We need a small folding camera quadcopter with GPS, for people who have never flown one and want holiday film. It sells through a large retail chain that reopens the price with us every year, so it has to be a cheap product with little bench time in it. Plan for 100,000 a year. We're a plastics moulder with a hand assembly line. We have no ultrasonic welder and can't load metal inserts into the tools.

Folded, it goes into a 160 x 110 x 60 mm pouch. I want 215 g ready to fly, because next year we'll offer a 20 g obstacle sensor that goes on top, and with that on it must still be under the legal 250 g. The sensor isn't designed yet, so leave it a seat and power. Flight time is 18 minutes on a 7.4 V pack, at 37 W average, anywhere from 0 to 40 °C. The owner changes the pack without tools and charges it by USB-C. It should hold its place by itself, outdoors and indoors.

The camera goes from level to straight down within 3 seconds, and it mustn't touch the ground at any angle when the craft stands ready on a flat floor. People will push the arms the wrong way: an open arm has to take 10 N at the motor against its stop. Arms stay put both open and folded, with nothing to lock by hand. No wires showing, and the pilot must be able to see from a distance which end is the front.

The designer's answer:

**What the pouch and the power budget demand**

The hard conflict is between rotor size and the pouch. Hovering is cheaper with big rotors, and 37 W is little. I take 122 mm rotors. Each needs about 6.5 mN·m at 7,800 rpm in hover, which is 5.3 W at the shaft, or 21 W for four. That leaves 16 W for motor losses and electronics. With 100 mm rotors the shaft power rises by 122/100 to 26 W, and the total passes 41 W.

**Arms on two levels**

Rigid arms are out: the motors stand about 200 mm apart across the craft. Four folding arms on one level also fail. End to end along the side they need 76 + 81 mm plus two 10 mm pod radii, or 177 mm. Side by side they add some 20 mm to each flank and pass 110 mm of width.

So the front arms fold back on an upper level and the rear arms fold forward 27 mm lower. That height holds the rear motor and blades, which rise 13.5 mm above their arm, and the 10.3 mm depth of the front arm.

A one-piece propeller lying lengthwise would reach 61 mm behind the folded front motor and make the craft about 187 mm long. Each rotor therefore has two blades on shoulder screws, which fold along the arm and are thrown open by the spin.

All arms swing 107°. Open, the rotor tips pass about 4 mm from the nose and about 6.5 mm from each other in plan.

**Getting the camera off the floor**

The camera hangs under the nose with its tilt axis 10.7 mm above the floor, and its front corner swings at 16 mm. Folded, it can't tilt. Legs 7 mm longer would cure that, but would raise the folded height from 53 to 60 mm, all that the pouch has.

Instead the front hinges lean 3°. The leg's foot travels about 140 mm in the direction of the lean, so it drops 140 x tan 3° = 7 mm as the arm opens. The craft then stands about 4° nose up, with just under 2 mm below the camera at the worst tilt. The price is that the front rotors lean about 5°, which costs 0.4 % of their lift.

**Hinges that hold without a lock**

Each arm turns on a moulded post. A 0.25 mm spring leaf of hard 301 stainless drops a tooth into a notch at either end of the swing. The leaf is 5 mm wide on a 15 mm span, about 18 N/mm, and is bent 0.35 mm when seated, so it presses with 6 N. On the tooth's 40° flank and at 5.6 mm radius that holds 30 mN·m before friction. Steady flight asks at most 16: 13 from the motor's peak torque and 3 from 1.2 N of lift, which passes the leaning axis at 2.5 mm. Between the notches the leaf is bent 0.75 mm, which puts some 970 MPa into it, about the yield of full-hard 301. It may slacken, so a harder temper or a longer leaf has to be worked out.

Against the front stop, 10 N at 76 mm works on a lever of 8 mm, so the stop sees 95 N. A free-standing pillar loaded 5 mm above its root would reach 54 MPa, above the yield of ABS. The hinge plate therefore ties its top to the post, and a wall runs from its side to the leaf's holder. The rear arm meets a buttress on a pillar that is screwed to the frame. I estimate 20 MPa there, still to be tested.

The plates are acetal, since a wave washer rubs on them. It presses the arm onto its seat with 25 N.

**Motors, current and endurance**

A bought 1503 outrunner of 2,700 rpm/V gives 3.5 mN·m per ampere. Its controller's 4 A limit covers the 13 mN·m peak, twice the hover torque, so the craft can lift about twice its weight. The motor's two ball bearings carry the rotor directly, without a reducer.

Four motors and 0.7 A of electronics make 16.7 A. The cells allow 24 A, and the protection board and plug 20 A each. Two 1.6 Ah cells hold 11.8 Wh, and 18 minutes at 37 W take 11.1 Wh. That would leave 6 %, and the craft might fall on someone. So the flight board makes it land itself with a fifth left, which comes after 11.8 x 0.8 / 37 = 0.255 h, or 15 minutes.

**A pack that slides out of the tail**

The 74 x 34 mm pack slides in from behind on rails, with 0.15 mm of play at the sides and roof. Its sockets have funnelled mouths for the plug's blades. One pinch at the tail lifts a moulded latch, at about 5 N, and draws the pack out. The USB-C socket is in the pack itself. Without a welder, its two halves get a lapped seam and solvent cement.

**Tilting the camera**

Even if all of the camera's roughly 10 g sat at the lens face, 13 mm from the axis, it would need 1.3 mN·m. A 2 g servo is rated at 10 and peaks at 20. It sits inside the camera box and turns itself about a shaft that is pressed into the right pod. At 45°/s the whole travel takes 2 s. There is no stabilising. Whether holiday film is steady enough without it is to be tested in wind; if not, the video module must steady the picture.

**Finding its place**

The GPS patch faces up under the top shell, and a small camera looks down through the belly for indoor use. The compass sits in the nose's tip, 56 mm from the battery plug. A lone wire at 16.7 A would make 60 µT there, about as much as the earth's field, so feed and return share one plug.

The motor board lies above the battery, and a grille in the tail deck just behind it lets its warm air out. The flight board lies below the battery and the video module ahead of it, and the video module has a finned heat sink near the belly's vents. Three blue lamps in each nose corner mark the front. They can't be seen from behind, so a red one in the tail deck faces back.

**Making 27 mouldings**

At 100,000 a year every plastic piece is injection moulded. Most are ABS with 1.2 mm walls and about 1° of draft; the lamp lenses are PC, and the blades PA6 with 0.6 mm edges. Thread-forming screws in cored bosses take the place of inserts. The hinge plates and wire covers are the same on both faces, so one tool serves left and right. The leaf is blanked and formed from strip.

**Wires, assembly and service**

Three motor wires and a lamp lead run in each arm's hollow, round the hinge post and out under the leaf. The rear ones rise in walled ducts beside the battery. At the motor the wires drop through a hole in the pod's floor, under the bell; a notch in the arm's top would show them for 3 mm. The camera's ribbon has a loop that pays out the tilt.

The nose and camera go on the frame first, then the front arms from above. The lower chassis, with the rear arms and flight board, is screwed on from below. Then come the motor board, GPS, top shell, tail deck and belly. The belly comes off to reach the flight board's plugs. A snap-in hatch on top covers the sensor's seat and its socket.

**Check against the brief**

The model that follows lacks the changes named below. All of them hold up its release, arm switches, weight and the longer pack first.

- Pouch of 160 x 110 x 60 mm: met, about 145 x 97 x 53 mm over legs and folded blades, and at most 145 + 11 = 156 mm long with the longer pack. That leaves 4 mm if the cells must grow further for the cold.
- 215 g: missed. I estimate 240 g, of which the cells and motors alone are 94 g. Larger cells make it 251 g, so 36 g must come off the rest, plus what the changes below add. Walls of 0.9 instead of 1.2 mm save at most a quarter of some 100 g of mouldings, or 25 g, if the hinges allow; the other 11 g are still to be found.
- Under 250 g with the sensor: missed, at about 258 g once the hatch is off; that cut would make it 233 g. Without the sensor the craft is legal by 10 g as it stands, if the scales bear out my estimate, but with the larger cells it is 1 g over until that cut is made.
- Seat and power for the sensor: the seat is met by the hatch's, with a 5 V socket under it. How much of the converter's 1 A is left for the sensor isn't shown, and has to be worked out.
- 18 minutes at 37 W from 7.4 V: missed, as the craft lands itself after 15; to be tested at 0 °C. To fly 18 minutes and still land with a fifth left takes 11.1 / 0.8 = 13.9 Wh: 1.9 Ah cells, 11 g heavier and about 58 x 1.9 / 1.6 = 69 mm long, so the pack and its bay must grow by 11 mm. What the cells lose at 0 °C comes on top, and must be measured before they are chosen. The 37 W aren't shown either: with 5 W for electronics, the motors and their controllers must turn 21 of the other 32 W into shaft power. If a bench run shows less, the motor must change.
- 0 to 40 °C: to be tested, the video module first.
- Camera travel and time: met, 90° in 2 s of the 3 allowed. Floor clearance: met by just under 2 mm, on a flat floor only.
- 10 N on an open arm: to be tested at both hinges.
- Arms that hold themselves: met by calculation while the leaf is new, 30 against 16 mN·m open, and against at most 16 folded, from an arm of some 20 g with the craft on its side. That the leaf keeps its force isn't shown.
- Pack change and USB-C: met, by the pinched latch and the pack's own socket.
- Telling the front from a distance: blue lamps ahead and a red one behind, to be tested in daylight.
- Hidden wires: missed in one place. The camera's ribbon shows behind the camera, most of all when it points down. It needs a hood that leaves the air inlet behind the camera open, and whose room has to be worked out.
- Holding its place: to be tested.
- No ultrasonic welding or inserts: met.
- Cost and bench time: not costed. The 47 thread-forming screws, plus 20 at motors and blades, are the weak point. Parts and tools must be priced and the assembly timed before release, and snaps take the place of screws where they can.

One more risk: nothing senses whether the arms are open. If the camera tilts while the craft stands folded, it presses on the floor. Worse, the rotors can start in the owner's hand. A switch at each hinge must keep the rotors from starting and the camera from tilting until all arms are open, but must never stop a rotor in flight. The switches' seats and wires have to be worked out, as the arms' plugs have no pin free.

design.py (build123d, millimetres) builds the pieces and their assembly, and ends with product, the parts list, where each made piece names the folder of its shop programs. Its other words: bodies: what moves as one, the first standing still; joins: how the copies of a body hold; joints: a tree, each at 0 in the pose drawn; after: joints that move first; holds_by: the pair that keeps a setting, or hand, or load; lifted: off the floor for this move; flexible: thin and springy; stops: copies that meet at the end of a range; followers: pushed along until they touch; cables: drawn only; order: each copy with the way it comes from, and how far; show: about six seconds of the product at work; comes_out: pulls right out; bends: pressed aside as the other moves; limbs: a latch, tab or flap that bends as part of its piece; yearly: how many are made in a year; spec: the ratings, loads, sizes and flows of such a product; drives: what moves each axis; tools: tool points with their payload; balances: it walks, flies, swims or balances. Part 1 of 3:

FILE: design.py
"""Folding GPS camera quadcopter, standing folded. Nose toward -y, its left side toward +x."""

import math
from functools import cache
from typing import NamedTuple

from build123d import *


# Mouldings and screws
WALL = 1.2
DRAFT, BOSS_DRAFT, RIB_DRAFT = 1.0, 0.8, 0.6
GAP = 0.2  # at seams, and round pieces that lie inside others
SCREW_D, SCREW_L, LONG_SCREW_L = 1.7, 5, 7
PILOT_D, CLEAR_D, HEAD_ROOM_D, BOSS_D, PILLAR_D = 1.35, 2.0, 3.6, 4.0, 5.8

# Levels of the body
BELLY_Z, SEAM_Z, CHIN_Z, SHELF_Z, ROOF_Z, RIM_Z = 2.0, 12.5, 27.1, 30.3, 34.2, 39.5
SHELF_UNDER, ROOF_TOP = SHELF_Z - WALL, ROOF_Z + WALL

# The upper skin: y, height of the crown, then x and z of the upper and of the lower edge of its bevel
SKIN_ROWS = [
    (-72, 42.4, 28.8, 33.6, 31.6, 32.0), (-63.7, 44.4, 29.0, 39.8, 32.2, 38.1), (-60, 45.0, 29.1, 42.3, 32.5, 40.1), (-56.5, 45.5, 29.3, 43.7, 32.7, 41.0),
    (-52, 45.9, 29.5, 44.6, 32.9, 41.8), (-46.5, 46.4, 30.0, 45.1, 33.1, 42.4), (-37.5, 47.1, 30.6, 45.5, 33.2, 42.9),
    (-27, 48.1, 31.0, 46.1, 33.2, 43.1), (-22, 48.5, 30.8, 46.4, 33.2, 43.1), (-17, 48.9, 29.3, 46.9, 32.8, 43.2),
    (-11.5, 49.2, 25.8, 47.8, 30.1, 43.4), (-3, 49.5, 21.2, 49.0, 24.9, 43.6), (3, 49.7, 19.5, 49.3, 21.6, 44.2),
    (6.5, 49.7, 19, 49.4, 20.6, 45.4), (10.5, 49.7, 18.8, 49.4, 20.3, 42.9), (23, 49.4, 18.5, 49.1, 20.3, 42.5), (48, 48.5, 17.9, 48.2, 20.3, 42.0)]
# The sunken centre panel: y, height at the middle, x and z of its edge
PANEL_ROWS = [(-73, 36.8, 15.3, 36.6), (-69.3, 38.4, 15.1, 38.2), (-63.7, 40.6, 14.7, 40.3), (-57.6, 42.4, 14.1, 42.1),
              (-46.5, 44.8, 14.2, 44.4), (-37.5, 46.1, 14.3, 45.7), (-27, 47.5, 14.3, 47.0), (-15.5, 48.6, 14.2, 48.1)]
PANEL_BANK = (8, 7)  # run and rise of the bank beside it
NOSE_TIP, NOSE_R, NOSE_LEAN = (0, -70, 38.5), 150, 20
FACET_CORNER, FACET_TURN, FACET_LEAN = (17.6, -69, 40.3), 31, 11
CHIN_RISE, JAW_X, JAW_TURN, JAW_LEAN = 2.5, 33.4, 60, 61
CAP_Y, SLOT_Y, SHELL_END_Y = -45.7, -34.7, 44
CAP_SEAM = [(14.1, -57.6), (17, -56.4), (30, -46.5), (33, CAP_Y)]
CAP_TAB_X, CAP_TAB_Z, BULKHEAD_Y, BULKHEAD_TOP = 6, (31.2, 33.6, 36.4), -57.6, 37  # z of each tab's foot, step and top
CAP_SCREW, CAP_SEAT_Z = (6.5, -51), 27.45  # from below, through the chin
EYE = [(15.6, 32.4, 6), (21, 29.9, 6), (31.5, 30.6, 2), (31.5, 38.9, 1.8), (15.6, 37.3)]  # the groove round each eye, which runs on across the nose
EYE_GROOVE, EYE_DEPTH, BROW_X = 0.45, 0.3, 17.2
LIGHTS = [(18, 20.3, 32.9, 35.8), (22.5, 25.1, 32.7, 36), (26.7, 29.6, 32.7, 36.3)]  # x and z of each window
LAMP_X, LAMP_Z, LENS_Y, LAMP_Y = 13.3, 34.3, -55.6, -53.3
LAMP_BOARD, LAMP_PEG, LAMP_PEG_D, LAMP_WIRE = (-2.8, 17.2, 7.6, 0.8), (12.7, 2.1), 1.2, (3.3, 1.5)

HATCH_W, HATCH_Y0, HATCH_Y1, HATCH_R, HATCH_Z, PRY_DEPTH = 32, -18.8, 18.7, 6.5, 47.3, 0.7
HOOK_X, HOOK_W, HOOK_T, HOOK_Z, BARB = 9, 6, 0.95, 44.1, 0.55
PRY_W, PRY_REACH, PRY_LIFT = 5.2, 2.5, 0.55  # the room for a nail under the hatch's edge
SOCKET_WINDOW_Y, CATCH_BAR_L, CATCH_BAR_T = (-14, 15), 24, 1.1
SCOOP_W, SCOOP_Y, SCOOP_Z = 20.8, -38.9, 44.5
COMB_SLOTS, COMB_PITCH, COMB_SLOT_W = 16, 1.25, 0.7
GILL_Y, GILL_X, GILL_Z = (34.2, 39.8), 18.6, (43.4, 47.2)
GILL = [(0, -1.3), (0.45, -1.1), (0.5, 0.1), (2, 3), (2, 4.3), (0, 1.1)]  # seen from above: a head, and a tail that runs down and aft

DECK_Z, TROUGH_Z, TROUGH_X = 47.6, 46.8, 12.3
DECK_TOP = [(18, SHELL_END_Y + GAP), (21.9, 53, 6), (21.9, 58.5, 3), (15.5, 65.5, 2)]
GRILLE, GRILLE_Z, GRILLE_RIM = [(9.5, 43), (7.9, 57.6, 0.8)], 46.2, 0.6
GRILLE_SLOTS, GRILLE_PITCH, GRILLE_SLOT_W = 10, 1.66, 0.6
RING_AT, RING_D, RING_Z = (17.5, 56), 8.6, 48.2
TAIL_LAMP_Y, TAIL_LAMP_Z = 64.95, RIM_Z + 1.6  # the seat of its flange, and its middle

# The frame, the lower chassis and the belly
WAIST, FRONT_Y, BAY_Y, WAIST_Y, BELLY_END_Y = 20.8, -34.2, -12.3, 2, 60
TAIL = [(WAIST, SHELL_END_Y + GAP), (23.2, 53, 6), (23.2, 61.5, 3), (19.9, 66.6, 2)]
SHELF = [(31.9, CAP_Y + GAP), (31.9, SLOT_Y + GAP), (33.5, SLOT_Y + GAP), (33.5, -18, 7), (20.4, WAIST_Y)]
BLOCK, BLOCK_Z, BLOCK_BEVEL = [(16, 34), (32, 38.5, 2.5), (32, 55.3, 2.5), (28.5, 59.3, 2.5), (16, 59.3)], 22.2, 2
EAR_Y, EAR_WALL_X, EAR_Z = (37.1, 59), (15.4, 16.7), 3.9
EAR = [(EAR_WALL_X[1] - 0.5, EAR_Y[0]), (25, EAR_Y[0]), (32, 38.7, 2.5), (32, 55.4, 2.5), (29, EAR_Y[1], 2), (EAR_WALL_X[1] - 0.5, EAR_Y[1])]
KEEL_X, BILGE_Z = 15.4, 7.4
SHELL_SCREW, DECK_SCREW, BROW_SCREW, PILLAR_Z, LUG_Z = (12.7, 46.5), (12.7, 57), (21.3, -36.4), 40, 45.3
BELLY_SCREWS = [(15.4, -28.5, 22), (12.2, 51.7, 6)]  # each with the height of its pillar
CHASSIS_SCREW, EAR_SCREW, EAR_PILLAR_D, SPIGOT = (15.4, -16.8, 22), (25.2, 56.2), 5.2, (3.6, 0.8)
FLOOR_Z, FLOOR_X, FLOOR_END_Y, RAIL_X, PRONG_X = 12.9, 18.3, 65.2, (14.9, 16.1), (7.5, 11.7)  # the battery's floor
GUIDE_Y, SIDE_PLAY, ROOF_PLAY, RAIL_PLAY = (-4, 13, 30), 0.15, 0.15, 0.05  # round the battery
FEET, FOOT_D = [(8, -10), (6.5, 54.5)], 6
DUCT_X, DUCT_Y = 18.3, (46.2, 60.6)  # the walled way up beside the battery
INTAKE_X, INTAKE_Z = 5.5, 26.5  # behind the camera, for air and for its ribbon
VENT_Y, VENT_L, VENTS, VENT_PITCH = 15, 12, 7, 2.8

# Boards and modules
BOARD_T = 1.0
MOTOR_BOARD, MOTOR_BOARD_AT, MOTOR_BOARD_HOLES, INLET_TONGUE = (36, 50), (0, 17, 38.8), [(15.4, 0), (-15.4, 0), (0, 22.2)], (13, 5)
FLIGHT_BOARD, FLIGHT_BOARD_AT, FLIGHT_BOARD_HOLE = (29, 54), (0, 17.3, 8.9), (11.5, 24)
ARM_SOCKET_X, ARM_SOCKET_PITCH, ARM_SOCKET_H = 10.8, 1.5, 2  # Molex Pico-Lock, five ways, at the motor board's ends
LINK_SOCKET_Y, TURRET_SOCKET_Y = -17.2, -6
# Plugs on the flight board's long edges: side of the craft, y on the board
FLIGHT_PLUGS = {"servo": (-1, -16.5), "video": (-1, -8.5), "right eye": (-1, -1), "gps": (1, -15), "left eye": (1, -6.5)}
ANTENNA_PAD, SWITCH_Y, BAROMETER_AT, BAROMETER_FOAM = (-12.4, 18), 17, (3.8, -20.6), (6, 3)
LINK = ["VBAT", "GND", "+5V", "SPEED1", "SPEED2", "SPEED3", "SPEED4", "DRVOFF", "LAMP", "TURRET"]  # the lead between the two boards
GPS_AT, GPS_BOARD, GPS_HOLE = (0, -28.3, 35), (26, 23), (11, 9.2)
COMPASS, COMPASS_DROP = (7, 6, 0.8), 5.6  # inside the nose's tip, 56 from the battery plug
VIDEO_AT, VIDEO_BOARD, VIDEO_HOLE = (0, -22.4, FLIGHT_BOARD_AT[2] - BOARD_T), (24, 18), (9.6, 6.6)
VIDEO_CAN_H, SINK, SINK_BASE, SINK_FINS, SINK_FIN_T = 2, (14, 14, 10), 1.5, 6, 0.8
FLOW_W, FLOW_H, FLOW_LENS_D = 7, 3.6, 4
BUTTON_Y, BUTTON_D, BUTTON_SLACK, SWITCH_TRAVEL = FLIGHT_BOARD_AT[1] - SWITCH_Y, 7, 0.3, 0.25
TACT_SWITCH_W = 6  # body, both ways
TACT_SWITCH_H = 3.1  # height of the button's top over the board
TACT_SWITCH_HB = 2.4  # height of the body over the board
TACT_SWITCH_BUTTON = 3.5  # button diameter
TACT_SWITCH_RIM = 3.1  # height of the button's round part; below H if a square head for a cap stands on it
TACT_SWITCH_SQ = 0.0  # side of the square head, 0 if none
TACT_SWITCH_PX = 8  # terminals apart along x, middle of hole or pad
TACT_SWITCH_PY = 4.5  # terminals apart along y
TACT_SWITCH_LEG = 0.7  # terminal width
TACT_SWITCH_PIN = 0  # terminal length below the board's top, 0 for surface mount
TACT_SWITCH_SPAN = 9  # width over the terminals

# Battery
PACK_X, PACK_Y0, PACK_Y1, PACK_Z0, PACK_SPLIT, PACK_Z1, PACK_WALL, LID_T, PACK_SIDE = 17, -7.5, 66.5, 13.2, 25, 33.9, 1.0, 1.1, 1.3
CELL, CELL_Y, CELL_Z, GUARD_T, BUFFER = (30, 58, 8.1), 34, 15.6, 2.2, (5, 8, 4.8)
LATCH_W, LATCH_ROOT, LATCH_BARB_Y, LATCH_T, LATCH_CATCH, LATCH_PLAY, LATCH_LIFT = 15, 47, 63, (1.7, 1.35), 0.85, 0.2, 4.3
GRIP_Y, LATCH_Z = 71, PACK_Z0 - LATCH_T[0]
CATCH_Z = LATCH_Z - 0.15
PLUG_W, PLUG_T, PLUG_Z, PLUG_PITCH, PLUG_GAP, PLUG_FOOT_Z, BLADE_CONTACT = 11.6, 3, 27.9, 2.5, 1.3, 25.5, (0.6, 5, 2.2)
PLUG_Y, CONTACT_PLAY, CONTACT_LEAD_IN = PACK_Y0 - PLUG_GAP - PLUG_T / 2, 0.25, 0.45
USB_C, USB_C_DEPTH = (8.94, 7.35, 3.26), 6.2  # USB Type-C receptacle
CHARGER_X, CHARGER_Y, CHARGER_T, CELL_LEAD_X, CELL_TAB_W, TONGUE, TONGUE_H = 14.5, PACK_Y0 + USB_C[1], 1.8, 8, 6, 0.62, 0.5


class Arm(NamedTuple):
    """An arm in its own frame: pivot at the origin, top at z = 0, lying along +y with its outer side toward +x."""
    pivot: tuple
    heading: int  # 1: folded toward the tail, -1: toward the nose
    motor: tuple
    swing: float
    beam: tuple
    step_y: float
    leg: bool
    lean: float  # of the hinge's axis from the vertical


# The swings keep the blades 4 from the nose, and put the middle of the rotors within 5 of the centre of mass
# The front hinges lean, so that the legs swing 7 down as they open and the camera clears the ground at every tilt
FRONT = Arm((27.3, -20, 39.3), 1, (8, 76), 107, ((-3.4, 0), (4.6, -3), (9.7, 6, 18), (10.3, 76), (1.3, 76), (-3.4, 24, 40)), 23, True, 3)
REAR = Arm((26, 47, 12.3), -1, (8.6, 81), 107, ((-3.4, 0), (5.5, -1), (7.1, 20, 60), (12.4, 81), (3.2, 81), (-3.4, 18, 40)), 17.5, False, 0)
LEAN_TOWARD = -58  # from +x, the way that the leg travels
ROOT_R, ROOT_H, ARM_DEPTH, ARM_PARTING, ARM_EDGE_R, POD_BLEND_R = 6, 7.9, 10.3, -4, 1.5, 5
POST_D, POST_PLAY, HUB_D, ROOT_ROOM_R, ROOT_TOP, SEAT_FOOT_Z, STOP_R = 3.8, 0.16, 6.8, 4.55, 1.7, -9.2, 2.1
LEAF, LEAF_R, LEAF_PRELOAD, LEAF_Z, LEAF_SPAN = (17, 5, 0.25), 0.4, 0.35, -1.7, 15
DETENT_DEPTH, DETENT_ANGLE, DETENT_BEND_R, DETENT_FLANK = 0.4, 40, 1.0, 0.3  # the leaf's tooth, which drops into a notch at each end of the swing
WAVE_WASHER, HINGE_GAP, SEAT_D, PLATE_Z = (4.4, 9, 0.12), 0.55, 11, 0.85  # it presses each arm onto its seat
SLEEVE_X, SLEEVE_Y, WIRE_D, WIRE_PITCH = -0.9, (11, 16), 0.7, 0.75
PHASE_COLOURS = ("white", "black", "red")  # A, B and C, on pins 1, 3 and 5 of every arm's plug
POD_R, POD_H, POD_BEVEL, MOTOR_Z, POD_FLOOR, POD_ROOM_R = 10, 9.6, (1.2, 2.6), -3, 1.5, 7.7
COVER_Z, COVER_T, ARM_LAMP_D = WALL - ROOT_H, WALL, 3
LEG_X, LEG_TOP, LEG_FOOT = -1.2, (4.3, 8, 18.2), (3.7, 9, 12)  # half width, and its two edges beyond the motor
FRONT_PLATE = [(19.4, -31), (25.6, -32.4), (26.6, -34.6), (31.7, -34.6), (31.7, -18.5, 8), (20, 1.5), (19.4, 1.5)]
REAR_PLATE = [(18.5, 37.1), (22, 37.1), (30.6, 39.5, 1), (30.6, 53.3), (21.9, 53.3), (21.9, 56.8), (18.5, 56.8), (18.5, 53), (20.4, 53), (20.4, 47), (18.5, 47)]

# Motor and blades
BELL_D, BELL_H, MOTOR_H, BELL_TOP = 19, 8, 11.4, 2
MOTOR_PCD, MOTOR_SCREW_D, MOTOR_SCREW_L, BASE_H = 9, 1.6, 4, 2.8
STATOR_D, STATOR_Z, STATOR_H, AIR_GAP, MAGNET_T = 15, 4.8, 3, 0.2, 1
BEARING, BEARING_Z, TUBE_D = (2, 5, 2.5), (1.2, 6.1), 6
BLADE_SPACING, BLADE_HUB_D, BLADE_HUB_H, BLADE_PLAY = 10.5, 7.4, 5, 0.1
SHOULDER_D, SHOULDER_H, BLADE_HEAD_D, BLADE_THREAD, BLADE_THREAD_L, BLADE_HOLE_L = 2.8, 3.9, 4.6, 2, 2, 2.5
# Along the blade: station, leading and trailing edge, height of the chord's middle, its rise, thickness
BLADE_ROWS = [(1.5, -2.6, 2.6, 2.7, 2.1, 1.6), (4, -4.3, 3.6, 2.7, 2.9, 1.5), (8, -6.5, 5.6, 2.5, 4.0, 1.3), (13, -7.1, 7.8, 2.2, 4.9, 1.25),
              (22, -6.1, 9.1, 1.5, 4.9, 1.2), (34, -4.8, 8.5, 0.5, 3.8, 1.1), (44, -3.9, 6.8, -0.4, 2.7, 1.05), (51, -3.5, 4.6, -1.1, 1.9, 1.0),
              (54.5, -2.6, 2.9, -1.4, 1.3, 0.9), (56, -0.9, 1.1, -1.5, 0.5, 0.7)]
BLADE_EDGE, BLADE_CAMBER = 0.6, 0.035  # edges thick enough to fill
# How far the outer and the inner blade of each rotor lie turned toward the body; they meet without flexing over each other
BLADE_FOLD = {"front left": (3.1, -3.5), "front right": (10.2, 4.4), "rear left": (2.3, -4.2), "rear right": (2.3, -4.2)}
BLADE_LAG, BLADE_LEAD = 99, 117.5  # how far a blade swings past its flying line before it meets the bell or the other blade's hub

# Camera, about its tilt axis
TILT_Y, TILT_Z, TILT_RANGE = -46.8, 10.7, 90
CAMERA_X, CAMERA_Z, FACE_Y, BEZEL_T, CAMERA_BACK, CAMERA_WALL = 12.8, 9.6, -13, 1.2, 11.3, 1.1
FACE = [(CAMERA_X, CAMERA_Z, 2), (-CAMERA_X, CAMERA_Z, 2), (-CAMERA_X, -6, 1.6), (-8.8, -CAMERA_Z, 1.6), (CAMERA_X, -CAMERA_Z, 1.8)]
UPPER_WINDOW = (-5.6, 11.6, 4.2, 8.4, 1.4)
LOWER_WINDOW = [(11.6, 3, 1), (-7.4, 3, 1), (-11, -5.6, 1), (-7.6, -8.4, 1), (11.6, -8.4, 0.8)]
RECESS_Y, FACE_BACK, LENS_AT, LENS_D, BARREL_D, SENSOR_AT = -10.7, -9.6, (3, -3.3), 9.2, 7.4, (3, 6.3)
GLASS_D, GLASS_SEAT = 6.4, RECESS_Y + 0.4
BEZEL_PEGS, CAMERA_SCREWS = [(-9.6, 6.3), (-10.4, 1.6)], [(8, 6.1), (-5.6, -6.1)]
SERVO, TRUNNION_D, SPLINE_D, SPLINE_FLAT, SPLINE_PRESS = (-11.3, 1.2, -3.3, 9.9, 3.1), 6, 3, 1.1, 0.08
RIBBON_X, RIBBON_Z, RIBBON_SLOT = 0.6, 6.3, (8.4, 2)  # it passes the 7.6 wide plug of the camera's 6 wide ribbon
CHEEK_R, CHEEK_X, CHEEK_ARM = 8.1, 20, (1.3, 7.9)
CHEEK_Y, CHEEK_SCREW_X, CHEEK_PEG_X, CHEEK_WIRE_X = sum(CHEEK_ARM) / 2, 23.3, 10.8, 16.2
CHEEK_FOOT_X, GUSSET_H, PLUG_WINDOW = 29.5, 6, (4.6, 3.4)  # the window passes the servo's plug

SIDES = (1, -1)


def slope(degrees):
    return math.tan(math.radians(degrees))


def spot(u, v, w, axis):
    """A point of a sketch that lies across the axis, at w along it."""
    return Vector(*{"z": (u, v, w), "y": (u, w, v), "x": (w, u, v)}[axis])


def corners(points):
    """Each corner (u, v, radius) with the directions in which the outline comes and goes."""
    flat = [Vector(*p[:2]) for p in points]
    for k, p in enumerate(points):
        yield flat[k], (flat[k] - flat[k - 1]).normalized(), (flat[(k + 1) % len(flat)] - flat[k]).normalized(), p[2] if len(p) > 2 else 0


def outline(points, w=0, axis="z"):
    """A closed outline of lines, with an arc at each corner that has a radius."""
    runs = []
    for at, come, go, r in corners(points):
        half = math.radians(come.get_angle(go)) / 2
        reach = r * math.tan(half)
        run = [at - come * reach, at + (go - come).normalized() * r * (1 / math.cos(half) - 1), at + go * reach] if r else [at]
        runs.append([spot(p.X, p.Y, w, axis) for p in run])
    edges = []
    for run, following in zip(runs, runs[1:] + runs[:1]):
        edges += [Edge.make_three_point_arc(*run)] if len(run) == 3 else []
        edges.append(Edge.make_line(run[-1], following[0]))
    return Wire(edges)


def inset(points, by):
    """The same outline, that much further in."""
    turn = math.copysign(1, sum(a[0] * b[1] - a[1] * b[0] for a, b in zip(points, [*points[1:], points[0]])))
    moved = []
    for at, come, go, r in corners(points):
        at += Vector(-come.Y - go.Y, come.X + go.X) * (turn * by / (1 + come.dot(go)))
        moved.append((at.X, at.Y, r and max(r - by * turn * math.copysign(1, come.cross(go).Z), 0.2)))
    return moved


def both(half):
    """A whole outline from its half at +x."""
    return [*half, *[(-p[0], *p[1:]) for p in reversed(half)]]


def rect(u0, u1, v0, v1, r=0):
    return [(u0, v0, r), (u1, v0, r), (u1, v1, r), (u0, v1, r)]


def tiers(points, *levels, axis="z"):
    """A solid through levels (w, inset), or (w, another outline)."""
    return Solid.make_loft([outline(by if isinstance(by, list) else inset(points, by), w, axis) for w, by in levels], ruled=True)


def drafted(points, w0, w1, draft=DRAFT, axis="z"):
    """An extrusion that has the outline at w0 and narrows toward w1."""
    return tiers(points, (w0, 0), (w1, abs(w1 - w0) * slope(draft)), axis=axis)


def rib(points, tip, root, axis="z"):
    """A rib that has the outline at its tip and widens toward its root."""
    return drafted(points, tip, root, -RIB_DRAFT, axis)


def pin(u, v, d, w0, w1, draft=BOSS_DRAFT, axis="z"):
    """A round pin or hole that has the diameter at w0 and narrows toward w1."""
    plane, length = Plane(spot(u, v, w0, axis), z_dir=spot(0, 0, w1 - w0, axis)), abs(w1 - w0)
    return Solid.make_cone(d / 2, d / 2 - length * slope(draft), length, plane) if draft else Solid.make_cylinder(d / 2, length, plane)


def boss(u, v, tip, root, d=BOSS_D, axis="z"):
    return pin(u, v, d, tip, root, -BOSS_DRAFT, axis)


def pilot(u, v, mouth, floor, axis="z"):
    """The cored hole that a screw forms its thread in; only deep ones need draft."""
    return pin(u, v, PILOT_D, mouth, floor, 0.7 if abs(floor - mouth) > 3 else 0, axis)


def hole(u, v, d, w0, w1, axis="z"):
    return pin(u, v, d, w0, w1, 0, axis)


def brick(x0, x1, y0, y1, z0, z1):
    return Solid.make_box(abs(x1 - x0), abs(y1 - y0), abs(z1 - z0), Plane((min(x0, x1), min(y0, y1), min(z0, z1))))


def pair(*solids):
    """The solids and their mirror images on the craft's other side."""
    return [*solids, *[s.mirror(Plane.YZ) for s in solids]]


def even(rows, count, weight=0):
    """Rows at even steps, on curves that pass through the given ones and never overshoot them."""
    steps = [math.hypot(b[0] - a[0], weight * (b[1] - a[1])) for a, b in zip(rows, rows[1:])]
    rates = [[(v - u) / h for u, v in zip(a, b)] for a, b, h in zip(rows, rows[1:], steps)]
    slopes = [rates[0], *([2 * p * q / (p + q) if p * q > 0 else 0 for p, q in zip(a, b)] for a, b in zip(rates, rates[1:])), rates[-1]]
    out = []
    for i in range(count):
        s, k = i * sum(steps) / (count - 1), 0
        while k < len(steps) - 1 and s > steps[k]:
            s, k = s - steps[k], k + 1
        t, h = s / steps[k], steps[k]
        out.append([(1 + 2 * t) * (1 - t) ** 2 * a + t * (1 - t) ** 2 * h * p + t * t * (3 - 2 * t) * b + t * t * (t - 1) * h * q
                    for a, b, p, q in zip(rows[k], rows[k + 1], slopes[k], slopes[k + 1])])
    return out


def crowned(y, crown, side):
    """A section across y: an arc through the crown, then straight lines through the points (x, z) of each side."""
    ring = [Vector(x, y, z) for x, z in both(side)]
    return Wire([Edge.make_three_point_arc(ring[-1], (0, y, crown), ring[0]), *[Edge.make_line(a, b) for a, b in zip(ring, ring[1:])]])


def facets(corner, turn, lean, depth):
    """All that lies outside a pair of flat facets, turned outward from the nose and leaning under."""
    turn, lean = math.radians(turn), math.radians(lean)
    facing = Vector(math.sin(turn) * math.cos(lean), -math.cos(turn) * math.cos(lean), -math.sin(lean))
    facet = Plane(Vector(corner) - facing * depth, z_dir=facing)
    return pair(Solid.make_box(400, 400, 200, facet.shift_origin(facet.from_local_coords((-200, -200)))))


@cache
def nose(depth):
    """All that lies behind the nose's bowed front and its two corner facets, that deep under them."""
    lean = math.radians(NOSE_LEAN)
    up, back = Vector(0, -math.sin(lean), math.cos(lean)), Vector(0, math.cos(lean), math.sin(lean))
    with BuildPart() as solid:
        add(Solid.make_cylinder(NOSE_R - depth, 120, Plane(Vector(NOSE_TIP) + back * NOSE_R - up * 90, x_dir=(1, 0, 0), z_dir=up)))
        add(facets(FACET_CORNER, FACET_TURN, FACET_LEAN, depth), mode=Mode.SUBTRACT)
    return solid.part


@cache
def hull(depth):
    """The upper body without its centre panel and nose facets, that deep under its surface."""
    rows, sections, foot = even(SKIN_ROWS, 31), [], 24 - depth
    for k, (y, crown, x3, z3, x4, z4) in enumerate(rows):
        a, b = rows[max(k - 1, 0)], rows[min(k + 1, len(rows) - 1)]
        down, inward = (depth * math.hypot(1, (b[i] - a[i]) / (b[0] - a[0])) for i in (3, 4))
        x5 = x4 + (z4 - foot) * slope(DRAFT)
        sections.append(crowned(y, crown - down, [(x3 - 0.6 * inward, z3 - down), (x4 - inward, z4 - 0.4 * down), (x5 - inward, foot)]))
    return Solid.make_loft(sections)


@cache
def skin(depth):
    """The upper body as one solid, that deep under its surface."""
    run, rise = PANEL_BANK
    panel = [crowned(y, mid - 1.05 * depth, [(x + depth / 2, z - 1.05 * depth), (x + depth / 2 + run, z - 1.05 * depth + rise)]) for y, mid, x, z in even(PANEL_ROWS, 13)]
    with BuildPart() as solid:
        add(hull(depth))
        add(Solid.make_loft(panel), mode=Mode.SUBTRACT)
        add(nose(depth), mode=Mode.INTERSECT)
    return solid.part


def behind_seam(shift):
    """The plan of all that lies behind the seam of the nose cap."""
    return both([*[(x, y + shift) for x, y in CAP_SEAM], (40, CAP_Y + shift), (40, SHELL_END_Y)])


def hatch_outline():
    return rect(-HATCH_W / 2, HATCH_W / 2, HATCH_Y0, HATCH_Y1, HATCH_R)


def skirt_zone():
    """Where the top shell's sides run down to the chin, ahead of the arm slots."""
    return tiers(None, (CHIN_Z, rect(-60, 60, CAP_Y + GAP + 0.2, SLOT_Y - 0.22)), (RIM_Z, rect(-60, 60, CAP_Y + GAP / 2, SLOT_Y)))


def shell_zone():
    return drafted(behind_seam(GAP / 2), RIM_Z, 52).fuse(skirt_zone())


def gills(outer):
    """The outer or the inner half of the vents in the shell's flanks."""
    if outer:
        return pair(*[drafted([(GILL_X + u, y + v) for u, v in GILL], GILL_Z[0], 48.6, -DRAFT) for y in GILL_Y])
    return pair(*[drafted(rect(GILL_X - 3.1, GILL_X, y + GILL[0][1] + GAP, y + GILL[-1][1] - GAP), GILL_Z[1], 42, -3) for y in GILL_Y])


def pry_room():
    """A hollow under the hatch's front edge."""
    return drafted(rect(-PRY_W / 2 - 0.6, PRY_W / 2 + 0.6, HATCH_Y0 - 1, HATCH_Y0 + PRY_REACH), HATCH_Z, HATCH_Z + PRY_LIFT)


def make_top_shell():
    (x, y), over_sockets = SHELL_SCREW, MOTOR_BOARD_AT[2] + BOARD_T + ARM_SOCKET_H + 0.3
    inner = [
        drafted(inset(hatch_outline(), -2.6), HATCH_Z - WALL, 51, -DRAFT),  # tub of the hatch
        drafted(rect(-SCOOP_W / 2 - 1.8, SCOOP_W / 2 + 1.8, SCOOP_Y - 14, SCOOP_Y + 2.2), SCOOP_Z - WALL, 48, -DRAFT),  # floor of the scoop
        *pair(boss(*BROW_SCREW, PILLAR_Z, 50), rib(rect(x - 0.45, x + 0.45, SHELL_END_Y - 7, SHELL_END_Y - 0.7), over_sockets, 50))]
    with BuildPart() as shell:
        add(skin(0))
        add(skin(WALL), mode=Mode.SUBTRACT)
        add(shell_zone(), mode=Mode.INTERSECT)
        for feature in inner:
            add(feature & skin(WALL / 2))
        # Two bars that spring aside for the hatch's barbs
        bar, half = HOOK_X + 0.1 + CATCH_BAR_T, CATCH_BAR_L / 2
        add(pair(rib(rect(HOOK_X + 0.1, bar + 0.05, -half - 1, half + 1), HOOK_Z, HATCH_Z - 0.5)))
        add(pair(drafted(rect(bar, bar + WALL, -half, half), HATCH_Z + 0.1, HOOK_Z - 1, -RIB_DRAFT)), mode=Mode.SUBTRACT)
        add(drafted(inset(hatch_outline(), -GAP), HATCH_Z, 52, -DRAFT), mode=Mode.SUBTRACT)
        add(drafted(rect(-HOOK_X - 0.1, HOOK_X + 0.1, *SOCKET_WINDOW_Y, 2), HATCH_Z + 0.1, HOOK_Z - 1, -DRAFT), mode=Mode.SUBTRACT)
        add(tiers(rect(-SCOOP_W / 2, SCOOP_W / 2, SCOOP_Y - 13, SCOOP_Y, 0.8), (SCOOP_Z, 0), (SCOOP_Z + 2.4, -1.4)), mode=Mode.SUBTRACT)
        with Locations((0, SCOOP_Y + 0.2, SCOOP_Z)), GridLocations(COMB_PITCH, 0, COMB_SLOTS, 1):
            Box(COMB_SLOT_W, 1.1, 6, mode=Mode.SUBTRACT)
        add([*gills(True), *gills(False)], mode=Mode.SUBTRACT)
        # Two lugs reach under the tail deck, where a driver finds their screws through the battery's floor
        add(pair(boss(x, y, PILLAR_Z, LUG_Z), rib(rect(x - 0.45, x + 0.45, SHELL_END_Y - 2, y), over_sockets, LUG_Z)))
        add(pair(pilot(x, y, PILLAR_Z, LUG_Z - 0.9), pilot(*BROW_SCREW, PILLAR_Z, PILLAR_Z + 4.8)), mode=Mode.SUBTRACT)
    return shell.part


def chin_room(depth):
    """All that lies above the nose cap's floor and the two facets of its jaw, that far inside them."""
    z = CHIN_Z + depth
    side = [(-80, z + (CAP_Y + 80) * slope(CHIN_RISE)), (CAP_Y + 5, z - 5 * slope(CHIN_RISE)), (CAP_Y + 5, 60), (-80, 60)]
    return drafted(side, -40, 40, 0, "x").cut(*facets((JAW_X, CAP_Y, CHIN_Z), JAW_TURN, JAW_LEAN, depth))


def cap_notch():
    """Where the top shell reaches forward into the nose cap."""
    return drafted(behind_seam(-GAP / 2 - 0.02), RIM_Z, 52, 0)


def cap_screw_holes():
    """A level seat in the sloping chin for each screw's head, and its hole."""
    return pair(boss(*CAP_SCREW, CAP_SEAT_Z, CHIN_Z - 3, HEAD_ROOM_D), hole(*CAP_SCREW, CLEAR_D, CHIN_Z, SHELF_UNDER))


def make_nose_cap():
    groove = drafted(both(EYE), -75, -50, 0, "y").cut(drafted(inset(both(EYE), EYE_GROOVE), -75, -50, 0, "y"), brick(-BROW_X, BROW_X, -75, -50, LAMP_Z, 45))
    (foot, step, top), flanks = CAP_TAB_Z, (CAP_TAB_X - WALL / 2, CAP_TAB_X + WALL / 2)
    bosses = pair(rib(rect(*flanks, foot, top), BULKHEAD_Y, -72, "y"), boss(LAMP_X, LAMP_Z, LENS_Y, -72, axis="y"))
    with BuildPart() as cap:
        add(skin(0) & chin_room(0))
        add(skin(WALL) & chin_room(WALL), mode=Mode.SUBTRACT)
        add([brick(-40, 40, CAP_Y - GAP / 2, 60, 0, 60), cap_notch(), groove - nose(EYE_DEPTH)], mode=Mode.SUBTRACT)
        add([b & nose(WALL / 2) for b in bosses])
        # Two tabs butt on the frame's bulkhead, and their tapered tips enter its slots
        add(pair(tiers(rect(*flanks, step, top), (BULKHEAD_Y, 0), (BULKHEAD_Y + WALL, 0.02), (BULKHEAD_Y + 2 * WALL, 0.3), axis="y")))
        add(pair(*[drafted(inset(rect(*light), -GAP), -56, -70, RIB_DRAFT, "y") for light in LIGHTS]), mode=Mode.SUBTRACT)
        add([*cap_screw_holes(), *pair(pilot(LAMP_X, LAMP_Z, LENS_Y, LENS_Y - 7.5, "y"))], mode=Mode.SUBTRACT)
    return cap.part


def make_left_eye_lens():
    """Three light pipes on a plate; only their ends show."""
    x0, x1, height, _ = LAMP_BOARD
    with BuildPart() as lens:
        add(drafted(rect(LAMP_X + x0, LAMP_X + x1, LAMP_Z - height / 2, LAMP_Z + height / 2, 1), LENS_Y, LENS_Y + WALL, 0, "y"))
        add([drafted(inset(rect(*light), -0.1), LENS_Y, -70, RIB_DRAFT, "y") & nose(0.05) for light in LIGHTS])
        add(hole(LAMP_X, LAMP_Z, BOSS_D, LENS_Y, LAMP_Y, "y"))
        for side in SIDES:
            add(hole(LAMP_X + LAMP_PEG[0], LAMP_Z + side * LAMP_PEG[1], 2.2, LENS_Y, LAMP_Y, "y"))
            add(hole(LAMP_X + LAMP_PEG[0], LAMP_Z + side * LAMP_PEG[1], LAMP_PEG_D, LAMP_Y, LAMP_Y + 1.2, "y"))
        add(hole(LAMP_X, LAMP_Z, CLEAR_D, LENS_Y, LAMP_Y, "y"), mode=Mode.SUBTRACT)
    return lens.part


def mirrored(part):
    with BuildPart() as image:
        add(part.mirror(Plane.YZ))
    return image.part


def make_right_eye_lens():
    return mirrored(make_left_eye_lens())


def make_lamp_board():
    x0, x1, height, thickness = LAMP_BOARD
    with BuildPart() as board:
        with BuildSketch():
            with Locations(((x0 + x1) / 2, 0)):
                RectangleRounded(x1 - x0, height, 1)
            Circle(CLEAR_D / 2, mode=Mode.SUBTRACT)
            with Locations((LAMP_PEG[0], 0)), GridLocations(0, 2 * LAMP_PEG[1], 1, 2):
                Circle(LAMP_PEG_D / 2 + 0.1, mode=Mode.SUBTRACT)
        extrude(amount=thickness)
    return board.part


def hatch_pocket():
    half = HOOK_X - HOOK_T - 0.2
    return drafted(rect(-half, half, HATCH_Y0 + 6, HATCH_Y1 - 2, 2), HATCH_Z, HATCH_Z + 0.8)


def hook_relief():
    """A shallow ramp in the hatch's underside, from a hook outward: the draft of the slide that forms its barb."""
    return drafted(rect(-HOOK_W / 2 - 1, HOOK_W / 2 + 1, HOOK_Z - 0.5, HATCH_Z + 0.05), HOOK_X - 0.3, HATCH_W, -RIB_DRAFT, "x")


def make_hatch():
    tip, shank, barb, crest = HOOK_Z - 1.6, HOOK_X - HOOK_T, HOOK_X + 0.1 + BARB, HOOK_Z - 0.55
    hook = [(shank - 0.1, 48.4), (shank, tip), (HOOK_X - 0.2, tip), (barb, crest - 0.2), (barb, crest), (HOOK_X, crest + barb - HOOK_X), (HOOK_X, 48.4)]  # 45 degrees let it go
    streak = [(13.7, 1), (15.1, HATCH_Y1), (13.7, HATCH_Y1)]
    with BuildPart() as hatch:
        add(drafted(hatch_outline(), HATCH_Z, 52))
        add(hull(0), mode=Mode.INTERSECT)
        add([hatch_pocket(), pry_room(), *pair(hook_relief())], mode=Mode.SUBTRACT)
        add(pair(tiers(None, (tip, rect(shank, HOOK_X + 1, -HOOK_W / 2, HOOK_W / 2)), (48.4, rect(shank - 0.1, HOOK_X + 1, -HOOK_W / 2 - 0.1, HOOK_W / 2 + 0.1)))
                 & drafted(hook, -HOOK_W, HOOK_W, 0, "y")))
        add(pair(drafted(streak, 48.9, 51, 0)), mode=Mode.SUBTRACT)
        add(brick(-PRY_W / 2, PRY_W / 2, HATCH_Y0 - 1, HATCH_Y0 + PRY_DEPTH, HATCH_Z, 52), mode=Mode.SUBTRACT)  # pry notch
    return hatch.part


def deck_body(depth):
    """The tail deck's outer form, that deep under its surface; deeper forms are open in front."""
    def plan(half, by, y):
        (x0, y0, _), *rest = inset(both(half), by)[:len(half)]
        return both([(x0 + (y - y0) * (rest[0][0] - x0) / (rest[0][1] - y0), y), *rest])

    front, rim = SHELL_END_Y + GAP - 2 * depth, (RIM_Z - SEAM_Z) * slope(DRAFT) + depth
    return tiers(None, (RIM_Z - depth, plan(TAIL, rim, front)), (42 - 0.3 * depth, plan(TAIL, rim + 0.05, front + 0.05)), (DECK_Z - 1.7 * depth, plan(DECK_TOP, 0.8 * depth, front + 0.15)))


def make_tail_deck():
    with BuildPart() as deck:
        add(deck_body(0))
        add(deck_body(WALL), mode=Mode.SUBTRACT)
        add(rib(rect(-10.3, 10.3, SHELL_END_Y, GRILLE[1][1] + WALL), GRILLE_Z - WALL, GRILLE_Z) & deck_body(0))
        add(pair(boss(*DECK_SCREW, PILLAR_Z, GRILLE_Z)))
        add(tiers(rect(-TROUGH_X, TROUGH_X, 38, 72), (TROUGH_Z, 0), (DECK_Z + 0.2, -1.2)), mode=Mode.SUBTRACT)
        # The grille: a raised rim round lengthwise slots, which let out the motor board's air
        add(tiers(both(GRILLE), (TROUGH_Z - 0.1, -1.9), (TROUGH_Z + GRILLE_RIM, -1)) & deck_body(0))
        add(drafted(both(GRILLE), GRILLE_Z, DECK_Z, -15), mode=Mode.SUBTRACT)
        slot_y = (SHELL_END_Y + GAP + WALL, GRILLE[1][1] - 0.5)
        with Locations((0, sum(slot_y) / 2, GRILLE_Z)), GridLocations(GRILLE_PITCH, 0, GRILLE_SLOTS, 1):
            Box(GRILLE_SLOT_W, slot_y[1] - slot_y[0], 4, mode=Mode.SUBTRACT)
        add(pair(pin(*RING_AT, RING_D, DECK_Z - 0.1, RING_Z, 25)))
        add(pair(pin(*RING_AT, 6.8, RING_Z, DECK_Z - 0.3, 15), pin(*RING_AT, 5.4, DECK_Z - 0.3, DECK_Z - 0.9, 60)), mode=Mode.SUBTRACT)
        add(pair(pilot(*DECK_SCREW, PILLAR_Z, PILLAR_Z + 5)), mode=Mode.SUBTRACT)
        # A notch in the rear rim for the red lamp, with a flat seat for its flange; the frame closes it from below
        for d, end in ((ARM_LAMP_D, TAIL_LAMP_Y + 3), (ARM_LAMP_D + 0.8, TAIL_LAMP_Y)):
            half, r = d / 2 + 0.05, d / 2
            notch = [(-half, RIM_Z - 1), (half, RIM_Z - 1), (half, TAIL_LAMP_Z + half, r), (-half, TAIL_LAMP_Z + half, r)]
            add(drafted(notch, TAIL_LAMP_Y - 3, end, 0, "y"), mode=Mode.SUBTRACT)
    return deck.part


def turned(x, y, degrees):
    return tuple(Vector(x, y).rotate(Axis.Z, degrees))[:2]


def arm_place(arm, side):
    return Pos(side * arm.pivot[0], *arm.pivot[1:]) * Rot(0, 0, 90 - 90 * arm.heading)


def hinge_frame(arm):
    """Leans what belongs to a hinge's axis, about the middle of its leaf."""
    return Pos(0, 0, LEAF_Z) * Rot(0, 0, LEAN_TOWARD) * Rot(0, arm.lean, 0) * Rot(0, 0, -LEAN_TOWARD) * Pos(0, 0, -LEAF_Z)


def on_axis(arm, z):
    """x and y of the hinge's axis at that height."""
    return turned((z - LEAF_Z) * slope(arm.lean), 0, LEAN_TOWARD)


def root_faces(arm):
    """Where the upper and the lower face of an arm's root cross the hinge's axis."""
    return -ROOT_R * slope(arm.lean), ROOT_R * slope(arm.lean) - ROOT_H


def post_cone(arm, play=0):
    """The post that an arm turns on, or its bore: tapered by more than it leans, so that both draw upright."""
    return hinge_frame(arm) * pin(0, 0, POST_D + play, PLATE_Z + 0.2, -ROOT_H - 0.5, -arm.lean - RIB_DRAFT)


def beside_open_arm(arm, probe, away):
    """A point that far off the open arm's outer side, across from the probe."""
    _, touch, _ = outline(arm.beam, ARM_PARTING).distance_to_with_closest_points(Vector(*probe, ARM_PARTING))
    folded = touch + (Vector(*probe, ARM_PARTING) - touch).normalized() * away
    opened = hinge_frame(arm) * Rot(0, 0, -arm.swing) * hinge_frame(arm).inverse() * Pos(folded)
    return opened.position.X, opened.position.Y


def front_stop():
    """The middle of the pillar that the open front arm meets, from its pivot."""
    return beside_open_arm(FRONT, (15, 4), STOP_R + 0.09)


def strip(a, b, width):
    """The outline of a wall from a to b."""
    across = (Vector(b) - Vector(a)).normalized().cross(Vector(0, 0, width / 2))
    return [(p.X, p.Y) for p in (Vector(a) + across, Vector(b) + across, Vector(b) - across, Vector(a) - across)]


def leaf_face():
    """x of the leaf's straight ends, in the arm's frame."""
    bend = math.radians(DETENT_ANGLE)
    tooth = (2 * DETENT_BEND_R + LEAF[2]) * (1 - math.cos(bend)) + DETENT_FLANK * math.sin(bend)
    return -ROOT_R + DETENT_DEPTH + LEAF_PRELOAD - tooth


def detent_notch(arm):
    """The tooth's seat in an arm's root, flared at the top to lead the leaf in."""
    seat = -ROOT_R + DETENT_DEPTH
    apex = seat + (DETENT_BEND_R + LEAF[2]) * (1 / math.cos(math.radians(DETENT_ANGLE)) - 1)
    half = [(x, (apex - x) / slope(DETENT_ANGLE)) for x in (-ROOT_R - 1, seat + 0.03)]
    vee = lambda deeper: [(x + deeper, y) for x, y in [*half, *[(x, -y) for x, y in reversed(half)]]]
    top, draft = root_faces(arm)[0], slope(arm.lean + DRAFT) / math.cos(math.radians(DETENT_ANGLE))
    levels = [(z, abs(z - LEAF_Z) * draft) for z in (-ROOT_H - 0.5, LEAF_Z, top - 0.8)] + [(top + 0.1, LEAF_PRELOAD + GAP)]
    return tiers(None, *[(z, vee(deeper)) for z, deeper in levels])


def hinge_seat(arm):
    """The arm's seat and post, and the holders of the detent leaf, of which one stops the folded arm; as they stand on the craft's left side."""
    back, end = leaf_face() - LEAF[2], LEAF[0] / 2 + 0.15
    behind = back - 1.4 if arm.heading > 0 else EAR_WALL_X[1] - 0.3 - arm.pivot[0]
    with BuildPart() as seat:
        add(post_cone(arm))
        add(hole(0, 0, SEAT_D, PLATE_Z, PLATE_Z + 1), mode=Mode.SUBTRACT)
        chamfer(seat.faces().sort_by(Axis.Z)[-1].edges(), 0.3)
        add(hole(0, 0, SEAT_D, SEAT_FOOT_Z, ARM_PARTING) - hinge_frame(arm) * hole(0, 0, 2 * SEAT_D, root_faces(arm)[1], 0))
        add(pilot(*on_axis(arm, PLATE_Z), PLATE_Z, PLATE_Z - SCREW_L + 0.4), mode=Mode.SUBTRACT)
        for way, reach in ((1, arm.beam[0][0] - 0.06), (-1, back + 1)):
            ell = [(behind, LEAF_SPAN / 2), (back - 0.03, LEAF_SPAN / 2), (back - 0.03, end), (reach, end), (reach, end + WALL - 0.1), (behind, end + WALL - 0.1)]
            add(rib([(x, way * y) for x, y in ell], PLATE_Z, SEAT_FOOT_Z))
            add(rib(rect(back - 0.5, back + 0.8, way * (LEAF_SPAN / 2 + 0.2), way * (end + 0.5)), LEAF_Z - LEAF[1] / 2 - 0.02, SEAT_FOOT_Z))
    return Pos(arm.pivot) * (seat.part if arm.heading > 0 else seat.part.mirror(Plane.XZ))


def post_core(arm, under):
    """Hollows a post's foot from below."""
    x, y = on_axis(arm, -ROOT_H)
    return pin(arm.pivot[0] + x, arm.pivot[1] + y, 2.2, under, arm.pivot[2] + PLATE_Z - SCREW_L - WALL, 3)


def screw_well(x, y, top, under):
    """The room for a screw's head in a pillar, and the hole through the pillar's top."""
    return [boss(x, y, top - WALL, under, HEAD_ROOM_D), hole(x, y, CLEAR_D, top - 2 * WALL, top)]


def grid(at, half):
    return [(at[0] + sx * half[0], at[1] + sy * half[1]) for sx, sy in ((1, 1), (-1, -1), (1, -1), (-1, 1))]


def bay_outline():
    return both([(WAIST, BAY_Y - WALL), *TAIL])


def bay_mouth():
    """The opening in the tail that the battery slides through; its sides lean, because the mould shuts on them."""
    return drafted(rect(-PACK_X - 0.5, PACK_X + 0.5, BELLY_END_Y + 1, 90), ROOF_Z, SEAM_Z, -3)


def block_body(depth):
    """The block over a rear hinge, that deep under its surface."""
    return tiers(BLOCK, (SEAM_Z - depth, depth), (BLOCK_Z - BLOCK_BEVEL - 0.4 * depth, depth + 0.14), (BLOCK_Z - depth, BLOCK_BEVEL + 0.4 * depth))


def waist_step():
    """All that lies ahead of the line where the frame's sides change their draft."""
    return drafted([(-90, 0), (WAIST_Y + SHELF_Z * slope(5), 0), (WAIST_Y, SHELF_Z), (-90, SHELF_Z)], -60, 60, 0, "x")


def plug_window(y, z0, z1):
    width, length = PLUG_WINDOW
    return drafted(rect(CHEEK_WIRE_X - width / 2, CHEEK_WIRE_X + width / 2, y - length / 2, y + length / 2, 0.4), z0, z1, 0)


def plug_pocket():
    """The battery plug's seat, and the way down for its blades."""
    blades = 1.5 * PLUG_PITCH + BLADE_CONTACT[0]
    return [drafted(inset(rect(-PLUG_W / 2, PLUG_W / 2, PLUG_Y - PLUG_T / 2, PLUG_Y + PLUG_T / 2), -0.05), PLUG_FOOT_Z - 0.1, ROOF_TOP + 0.1, -RIB_DRAFT),
            drafted(rect(-blades, blades, PLUG_Y, PACK_Y0 + BLADE_CONTACT[1] + 0.3), PLUG_Z - BLADE_CONTACT[2] / 2 - 0.4, ROOF_TOP + 0.1, -RIB_DRAFT)]


def intake():
    return drafted(rect(-INTAKE_X, INTAKE_X, FRONT_Y - 2, FRONT_Y + 3), INTAKE_Z, SEAM_Z - 0.1, -DRAFT)


def motor_board_screws():
    return [(MOTOR_BOARD_AT[0] + x, MOTOR_BOARD_AT[1] + y) for x, y in MOTOR_BOARD_HOLES]

def make_frame():
    box, bay = both([(WAIST, FRONT_Y, 4), (WAIST, WAIST_Y + 4)]), bay_outline()
    tongue, guide = CAP_TAB_X + 3.5, PACK_X + SIDE_PLAY + (PACK_SPLIT - FLOOR_Z) * slope(RIB_DRAFT)
    pod_screw, (ear_x, ear_y) = (CHEEK_SCREW_X, TILT_Y + CHEEK_Y), EAR_SCREW
    front_top, rear_top = FRONT.pivot[2] + PLATE_Z, REAR.pivot[2] + PLATE_Z
    with BuildPart() as frame:
        # Battery bay, front box, shelf and rear hinge blocks
        add(drafted(bay, SEAM_Z, RIM_Z))
        add(drafted(both(SHELF), CHIN_Z, SHELF_Z, 0))
        add(drafted(inset(both([(SHELF[0][0], CAP_Y - 5), *SHELF[1:]]), WALL), CHIN_Z, SHELF_UNDER, 0) - drafted(bay, SEAM_Z, RIM_Z), mode=Mode.SUBTRACT)
        add(drafted(box, SEAM_Z, SHELF_UNDER + 0.3, -DRAFT) & waist_step())
        add(pair(block_body(0)))
        add(drafted(inset(bay, WALL), SEAM_Z, ROOF_Z), mode=Mode.SUBTRACT)
        add(drafted(both([(WAIST - WALL, FRONT_Y + WALL, 2.8), (WAIST - WALL, BAY_Y - WALL)]), SEAM_Z, SHELF_UNDER, RIB_DRAFT), mode=Mode.SUBTRACT)
        add([drafted(rect(-18.5, 18.5, BAY_Y - 3, BAY_Y + 2), SEAM_Z, 24), intake()], mode=Mode.SUBTRACT)
        add([*pair(block_body(WALL)), bay_mouth()], mode=Mode.SUBTRACT)
        add(drafted(inset(both([(WAIST, BAY_Y - 6), *TAIL]), WALL + 0.3), RIM_Z, ROOF_TOP), mode=Mode.SUBTRACT)
        # Guides and stops of the battery, and the pocket that holds its plug
        add(pair(*[rib(rect(guide, WAIST - 0.9, y - WALL / 2, y + WALL / 2), FLOOR_Z, ROOF_Z + 0.3) for y in GUIDE_Y]))
        add(pair(rib(rect(13.9, 14.9, BAY_Y - 0.3, PACK_Y0 - 0.13), 24, ROOF_Z + 0.3), brick(7.6, 8.8, PACK_Y0 + 1, FLOOR_END_Y, PACK_Z1 + ROOF_PLAY, ROOF_Z + 0.1)))
        add(rib(rect(-PLUG_W / 2 - WALL, PLUG_W / 2 + WALL, BAY_Y - 0.3, PACK_Y0 - 0.2), PLUG_FOOT_Z - 0.1 - WALL, ROOF_Z + 0.3))
        add(plug_pocket(), mode=Mode.SUBTRACT)
        # A wall between the battery and each rear arm's wires, which also guides the battery
        y0, y1 = DUCT_Y
        wall = [(DUCT_X, y0 - 1.2), (guide, y0 - 1.2), (guide, y1 + 0.6), (guide + 1.2, y1 + 1.8), (21.6, y1 + 1.8), (21.6, y1 + 0.6), (DUCT_X, y1)]
        add(pair(rib(wall, rear_top + 0.1, ROOF_Z + 0.3), rib(rect(DUCT_X - 0.3, 20.3, y0 - 1.15, y0), rear_top + WALL + 0.1, ROOF_Z + 0.3)))
        add(pair(drafted([(DUCT_X + 0.3, y0 + 2), (20.2, y0 + 2), (21.4, y0 + 7), (21.4, y1 - 0.3), (DUCT_X + 0.3, y1 - 0.3)], ROOF_Z - 0.1, ROOF_TOP + 0.1, 0)), mode=Mode.SUBTRACT)
        # Front hinges: seat, and a stop that a wall and the hinge plate tie to the leaf's holder
        stop_x, stop_y = (a + b for a, b in zip(FRONT.pivot, front_stop()))
        holder = (FRONT.pivot[0] + leaf_face() - 0.7, FRONT.pivot[1] - LEAF[0] / 2 - 0.75)
        add(pair(hinge_seat(FRONT), boss(stop_x, stop_y, front_top, SHELF_Z - 0.1, 2 * STOP_R), rib(strip((stop_x, stop_y), holder, WALL), front_top, SHELF_Z - 0.1)))
        add(pair(post_core(FRONT, SHELF_UNDER), pilot(stop_x, stop_y, front_top, SHELF_Z + 1)), mode=Mode.SUBTRACT)
        # Rear hinges: ribs that back the hinge plate, and a boss that holds the head of the stop
        x, y, _ = REAR.pivot
        add(pair(*[rib(rect(x - 3, x + 5, y + way * 5.8, y + way * (5.8 + WALL)), rear_top + WALL + 0.05, BLOCK_Z - 0.6) & block_body(WALL / 2) for way in SIDES]))
        add(pair(boss(ear_x, ear_y, SEAM_Z, BLOCK_Z - 0.6, EAR_PILLAR_D) & block_body(WALL / 2)))
        add(pair(pin(ear_x, ear_y, SPIGOT[0] + 0.1, SEAM_Z, SEAM_Z + SPIGOT[1] + 0.1, 5), pilot(ear_x, ear_y, SEAM_Z + SPIGOT[1], BLOCK_Z - WALL - 1)), mode=Mode.SUBTRACT)
        # Tongue, bulkhead and screw bosses for the nose cap
        add(brick(-tongue, tongue, BULKHEAD_Y, CAP_Y + 1, SHELF_UNDER, SHELF_Z))
        add(rib(rect(-tongue + 0.2, tongue - 0.2, BULKHEAD_Y + 0.08, BULKHEAD_Y + WALL), BULKHEAD_TOP, SHELF_Z - 0.1))
        add(tiers(None, (SHELF_Z - 0.1, rect(-0.7, 0.7, BULKHEAD_Y + 0.5, CAP_Y + 4)), (BULKHEAD_TOP - 0.5, rect(-0.6, 0.6, BULKHEAD_Y + 0.5, BULKHEAD_Y + 2))))
        add(pair(drafted(rect(CAP_TAB_X - WALL / 2 - GAP, CAP_TAB_X + WALL / 2 + GAP, BULKHEAD_Y - 1, BULKHEAD_Y + 2), CAP_TAB_Z[1] - GAP / 2, RIM_Z, -DRAFT)), mode=Mode.SUBTRACT)
        add(pair(boss(*CAP_SCREW, SHELF_Z + 3.2, SHELF_Z - 0.1), pin(*CAP_SCREW, BOSS_D, SHELF_UNDER + 0.1, CHIN_Z) & chin_room(WALL)))
        add(pair(hole(*CAP_SCREW, PILOT_D, CHIN_Z, SHELF_Z + 3.2)), mode=Mode.SUBTRACT)
        # Ribs that carry the nose cap and the camera
        add(pair(rib(rect(tongue - 1.4, tongue - 0.25, BULKHEAD_Y + 0.5, FRONT_Y + 4), GPS_AT[2] - 0.4, SHELF_Z - 0.1)))
        add(rib(rect(-31, 31, CAP_Y + 0.4, CAP_Y + 1.7), SHELF_Z + 2.4, SHELF_Z - 0.1))
        # Bosses, pillars and pegs
        for x, y in grid(GPS_AT, GPS_HOLE):
            add(boss(x, y, GPS_AT[2], SHELF_Z - 0.1))
        for x, y in motor_board_screws():
            add(boss(x, y, MOTOR_BOARD_AT[2], ROOF_TOP - 0.1))
            add(pilot(x, y, MOTOR_BOARD_AT[2], ROOF_Z), mode=Mode.SUBTRACT)
        y = MOTOR_BOARD_AT[1] + LINK_SOCKET_Y
        add(rib(rect(-0.6, 0.6, y - 1, y + 4), MOTOR_BOARD_AT[2], ROOF_TOP - 0.1))
        for x, y in grid(GPS_AT, GPS_HOLE)[:2]:
            add(pilot(x, y, GPS_AT[2], SHELF_Z), mode=Mode.SUBTRACT)
        for x, y in grid(GPS_AT, GPS_HOLE)[2:]:
            add(hole(x, y, CLEAR_D - 0.3, GPS_AT[2], GPS_AT[2] + 1.4))
        for at, under, rim in ((SHELL_SCREW, ROOF_Z, 0), (DECK_SCREW, ROOF_Z, 0), (BROW_SCREW, SHELF_UNDER, SPIGOT[1])):
            add(pair(boss(*at, PILLAR_Z + rim, under + WALL - 0.1, PILLAR_D)))
            add(pair(*screw_well(*at, PILLAR_Z, under)), mode=Mode.SUBTRACT)
        add(pair(pin(*BROW_SCREW, BOSS_D + 0.1, PILLAR_Z, PILLAR_Z + SPIGOT[1], -10)), mode=Mode.SUBTRACT)
        for x, y, z in (BELLY_SCREWS[0], CHASSIS_SCREW):
            add(pair(boss(x, y, z, SHELF_UNDER + 0.1)))
            add(pair(pilot(x, y, z, SHELF_UNDER)), mode=Mode.SUBTRACT)
        add(pair(boss(*pod_screw, SHELF_Z + 3.2, SHELF_Z - 0.1), hole(CHEEK_PEG_X, TILT_Y + CHEEK_Y, CLEAR_D - 0.2, SHELF_UNDER - 1.4, SHELF_UNDER)))
        add(pair(hole(*pod_screw, PILOT_D, SHELF_UNDER, SHELF_Z + 3.2)), mode=Mode.SUBTRACT)
        # Ways for the cables
        add(drafted(rect(-7.5, 7.5, -23, BAY_Y - 1.6, 1.5), SHELF_UNDER - 0.1, SHELF_Z + 0.1, 0), mode=Mode.SUBTRACT)
        add(pair(plug_window(TILT_Y + CHEEK_Y, SHELF_UNDER, SHELF_Z)), mode=Mode.SUBTRACT)
    return frame.part


def latch_well(depth):
    """The trough in the battery's floor that the latch lies in, that much larger all round."""
    half = LATCH_W / 2 + 0.6 + depth
    return drafted(rect(-half, half, LATCH_ROOT - 2.4 - depth, LATCH_BARB_Y + LATCH_PLAY + (depth and FLOOR_END_Y - LATCH_BARB_Y - LATCH_PLAY)), CATCH_Z - LATCH_CATCH - GAP - depth, FLOOR_Z + 0.1 - depth, -RIB_DRAFT)


def ear_wall(x0, x1):
    """The wall that an ear hangs on from the battery's floor."""
    lean, flare = ((FLOOR_Z - BELLY_Z) * slope(angle) for angle in (DRAFT, 3))
    return tiers(None, (BELLY_Z, rect(x0 + lean, x1 + lean, *EAR_Y)), (FLOOR_Z, rect(x0, x1, EAR_Y[0] - flare, EAR_Y[1] + flare)))
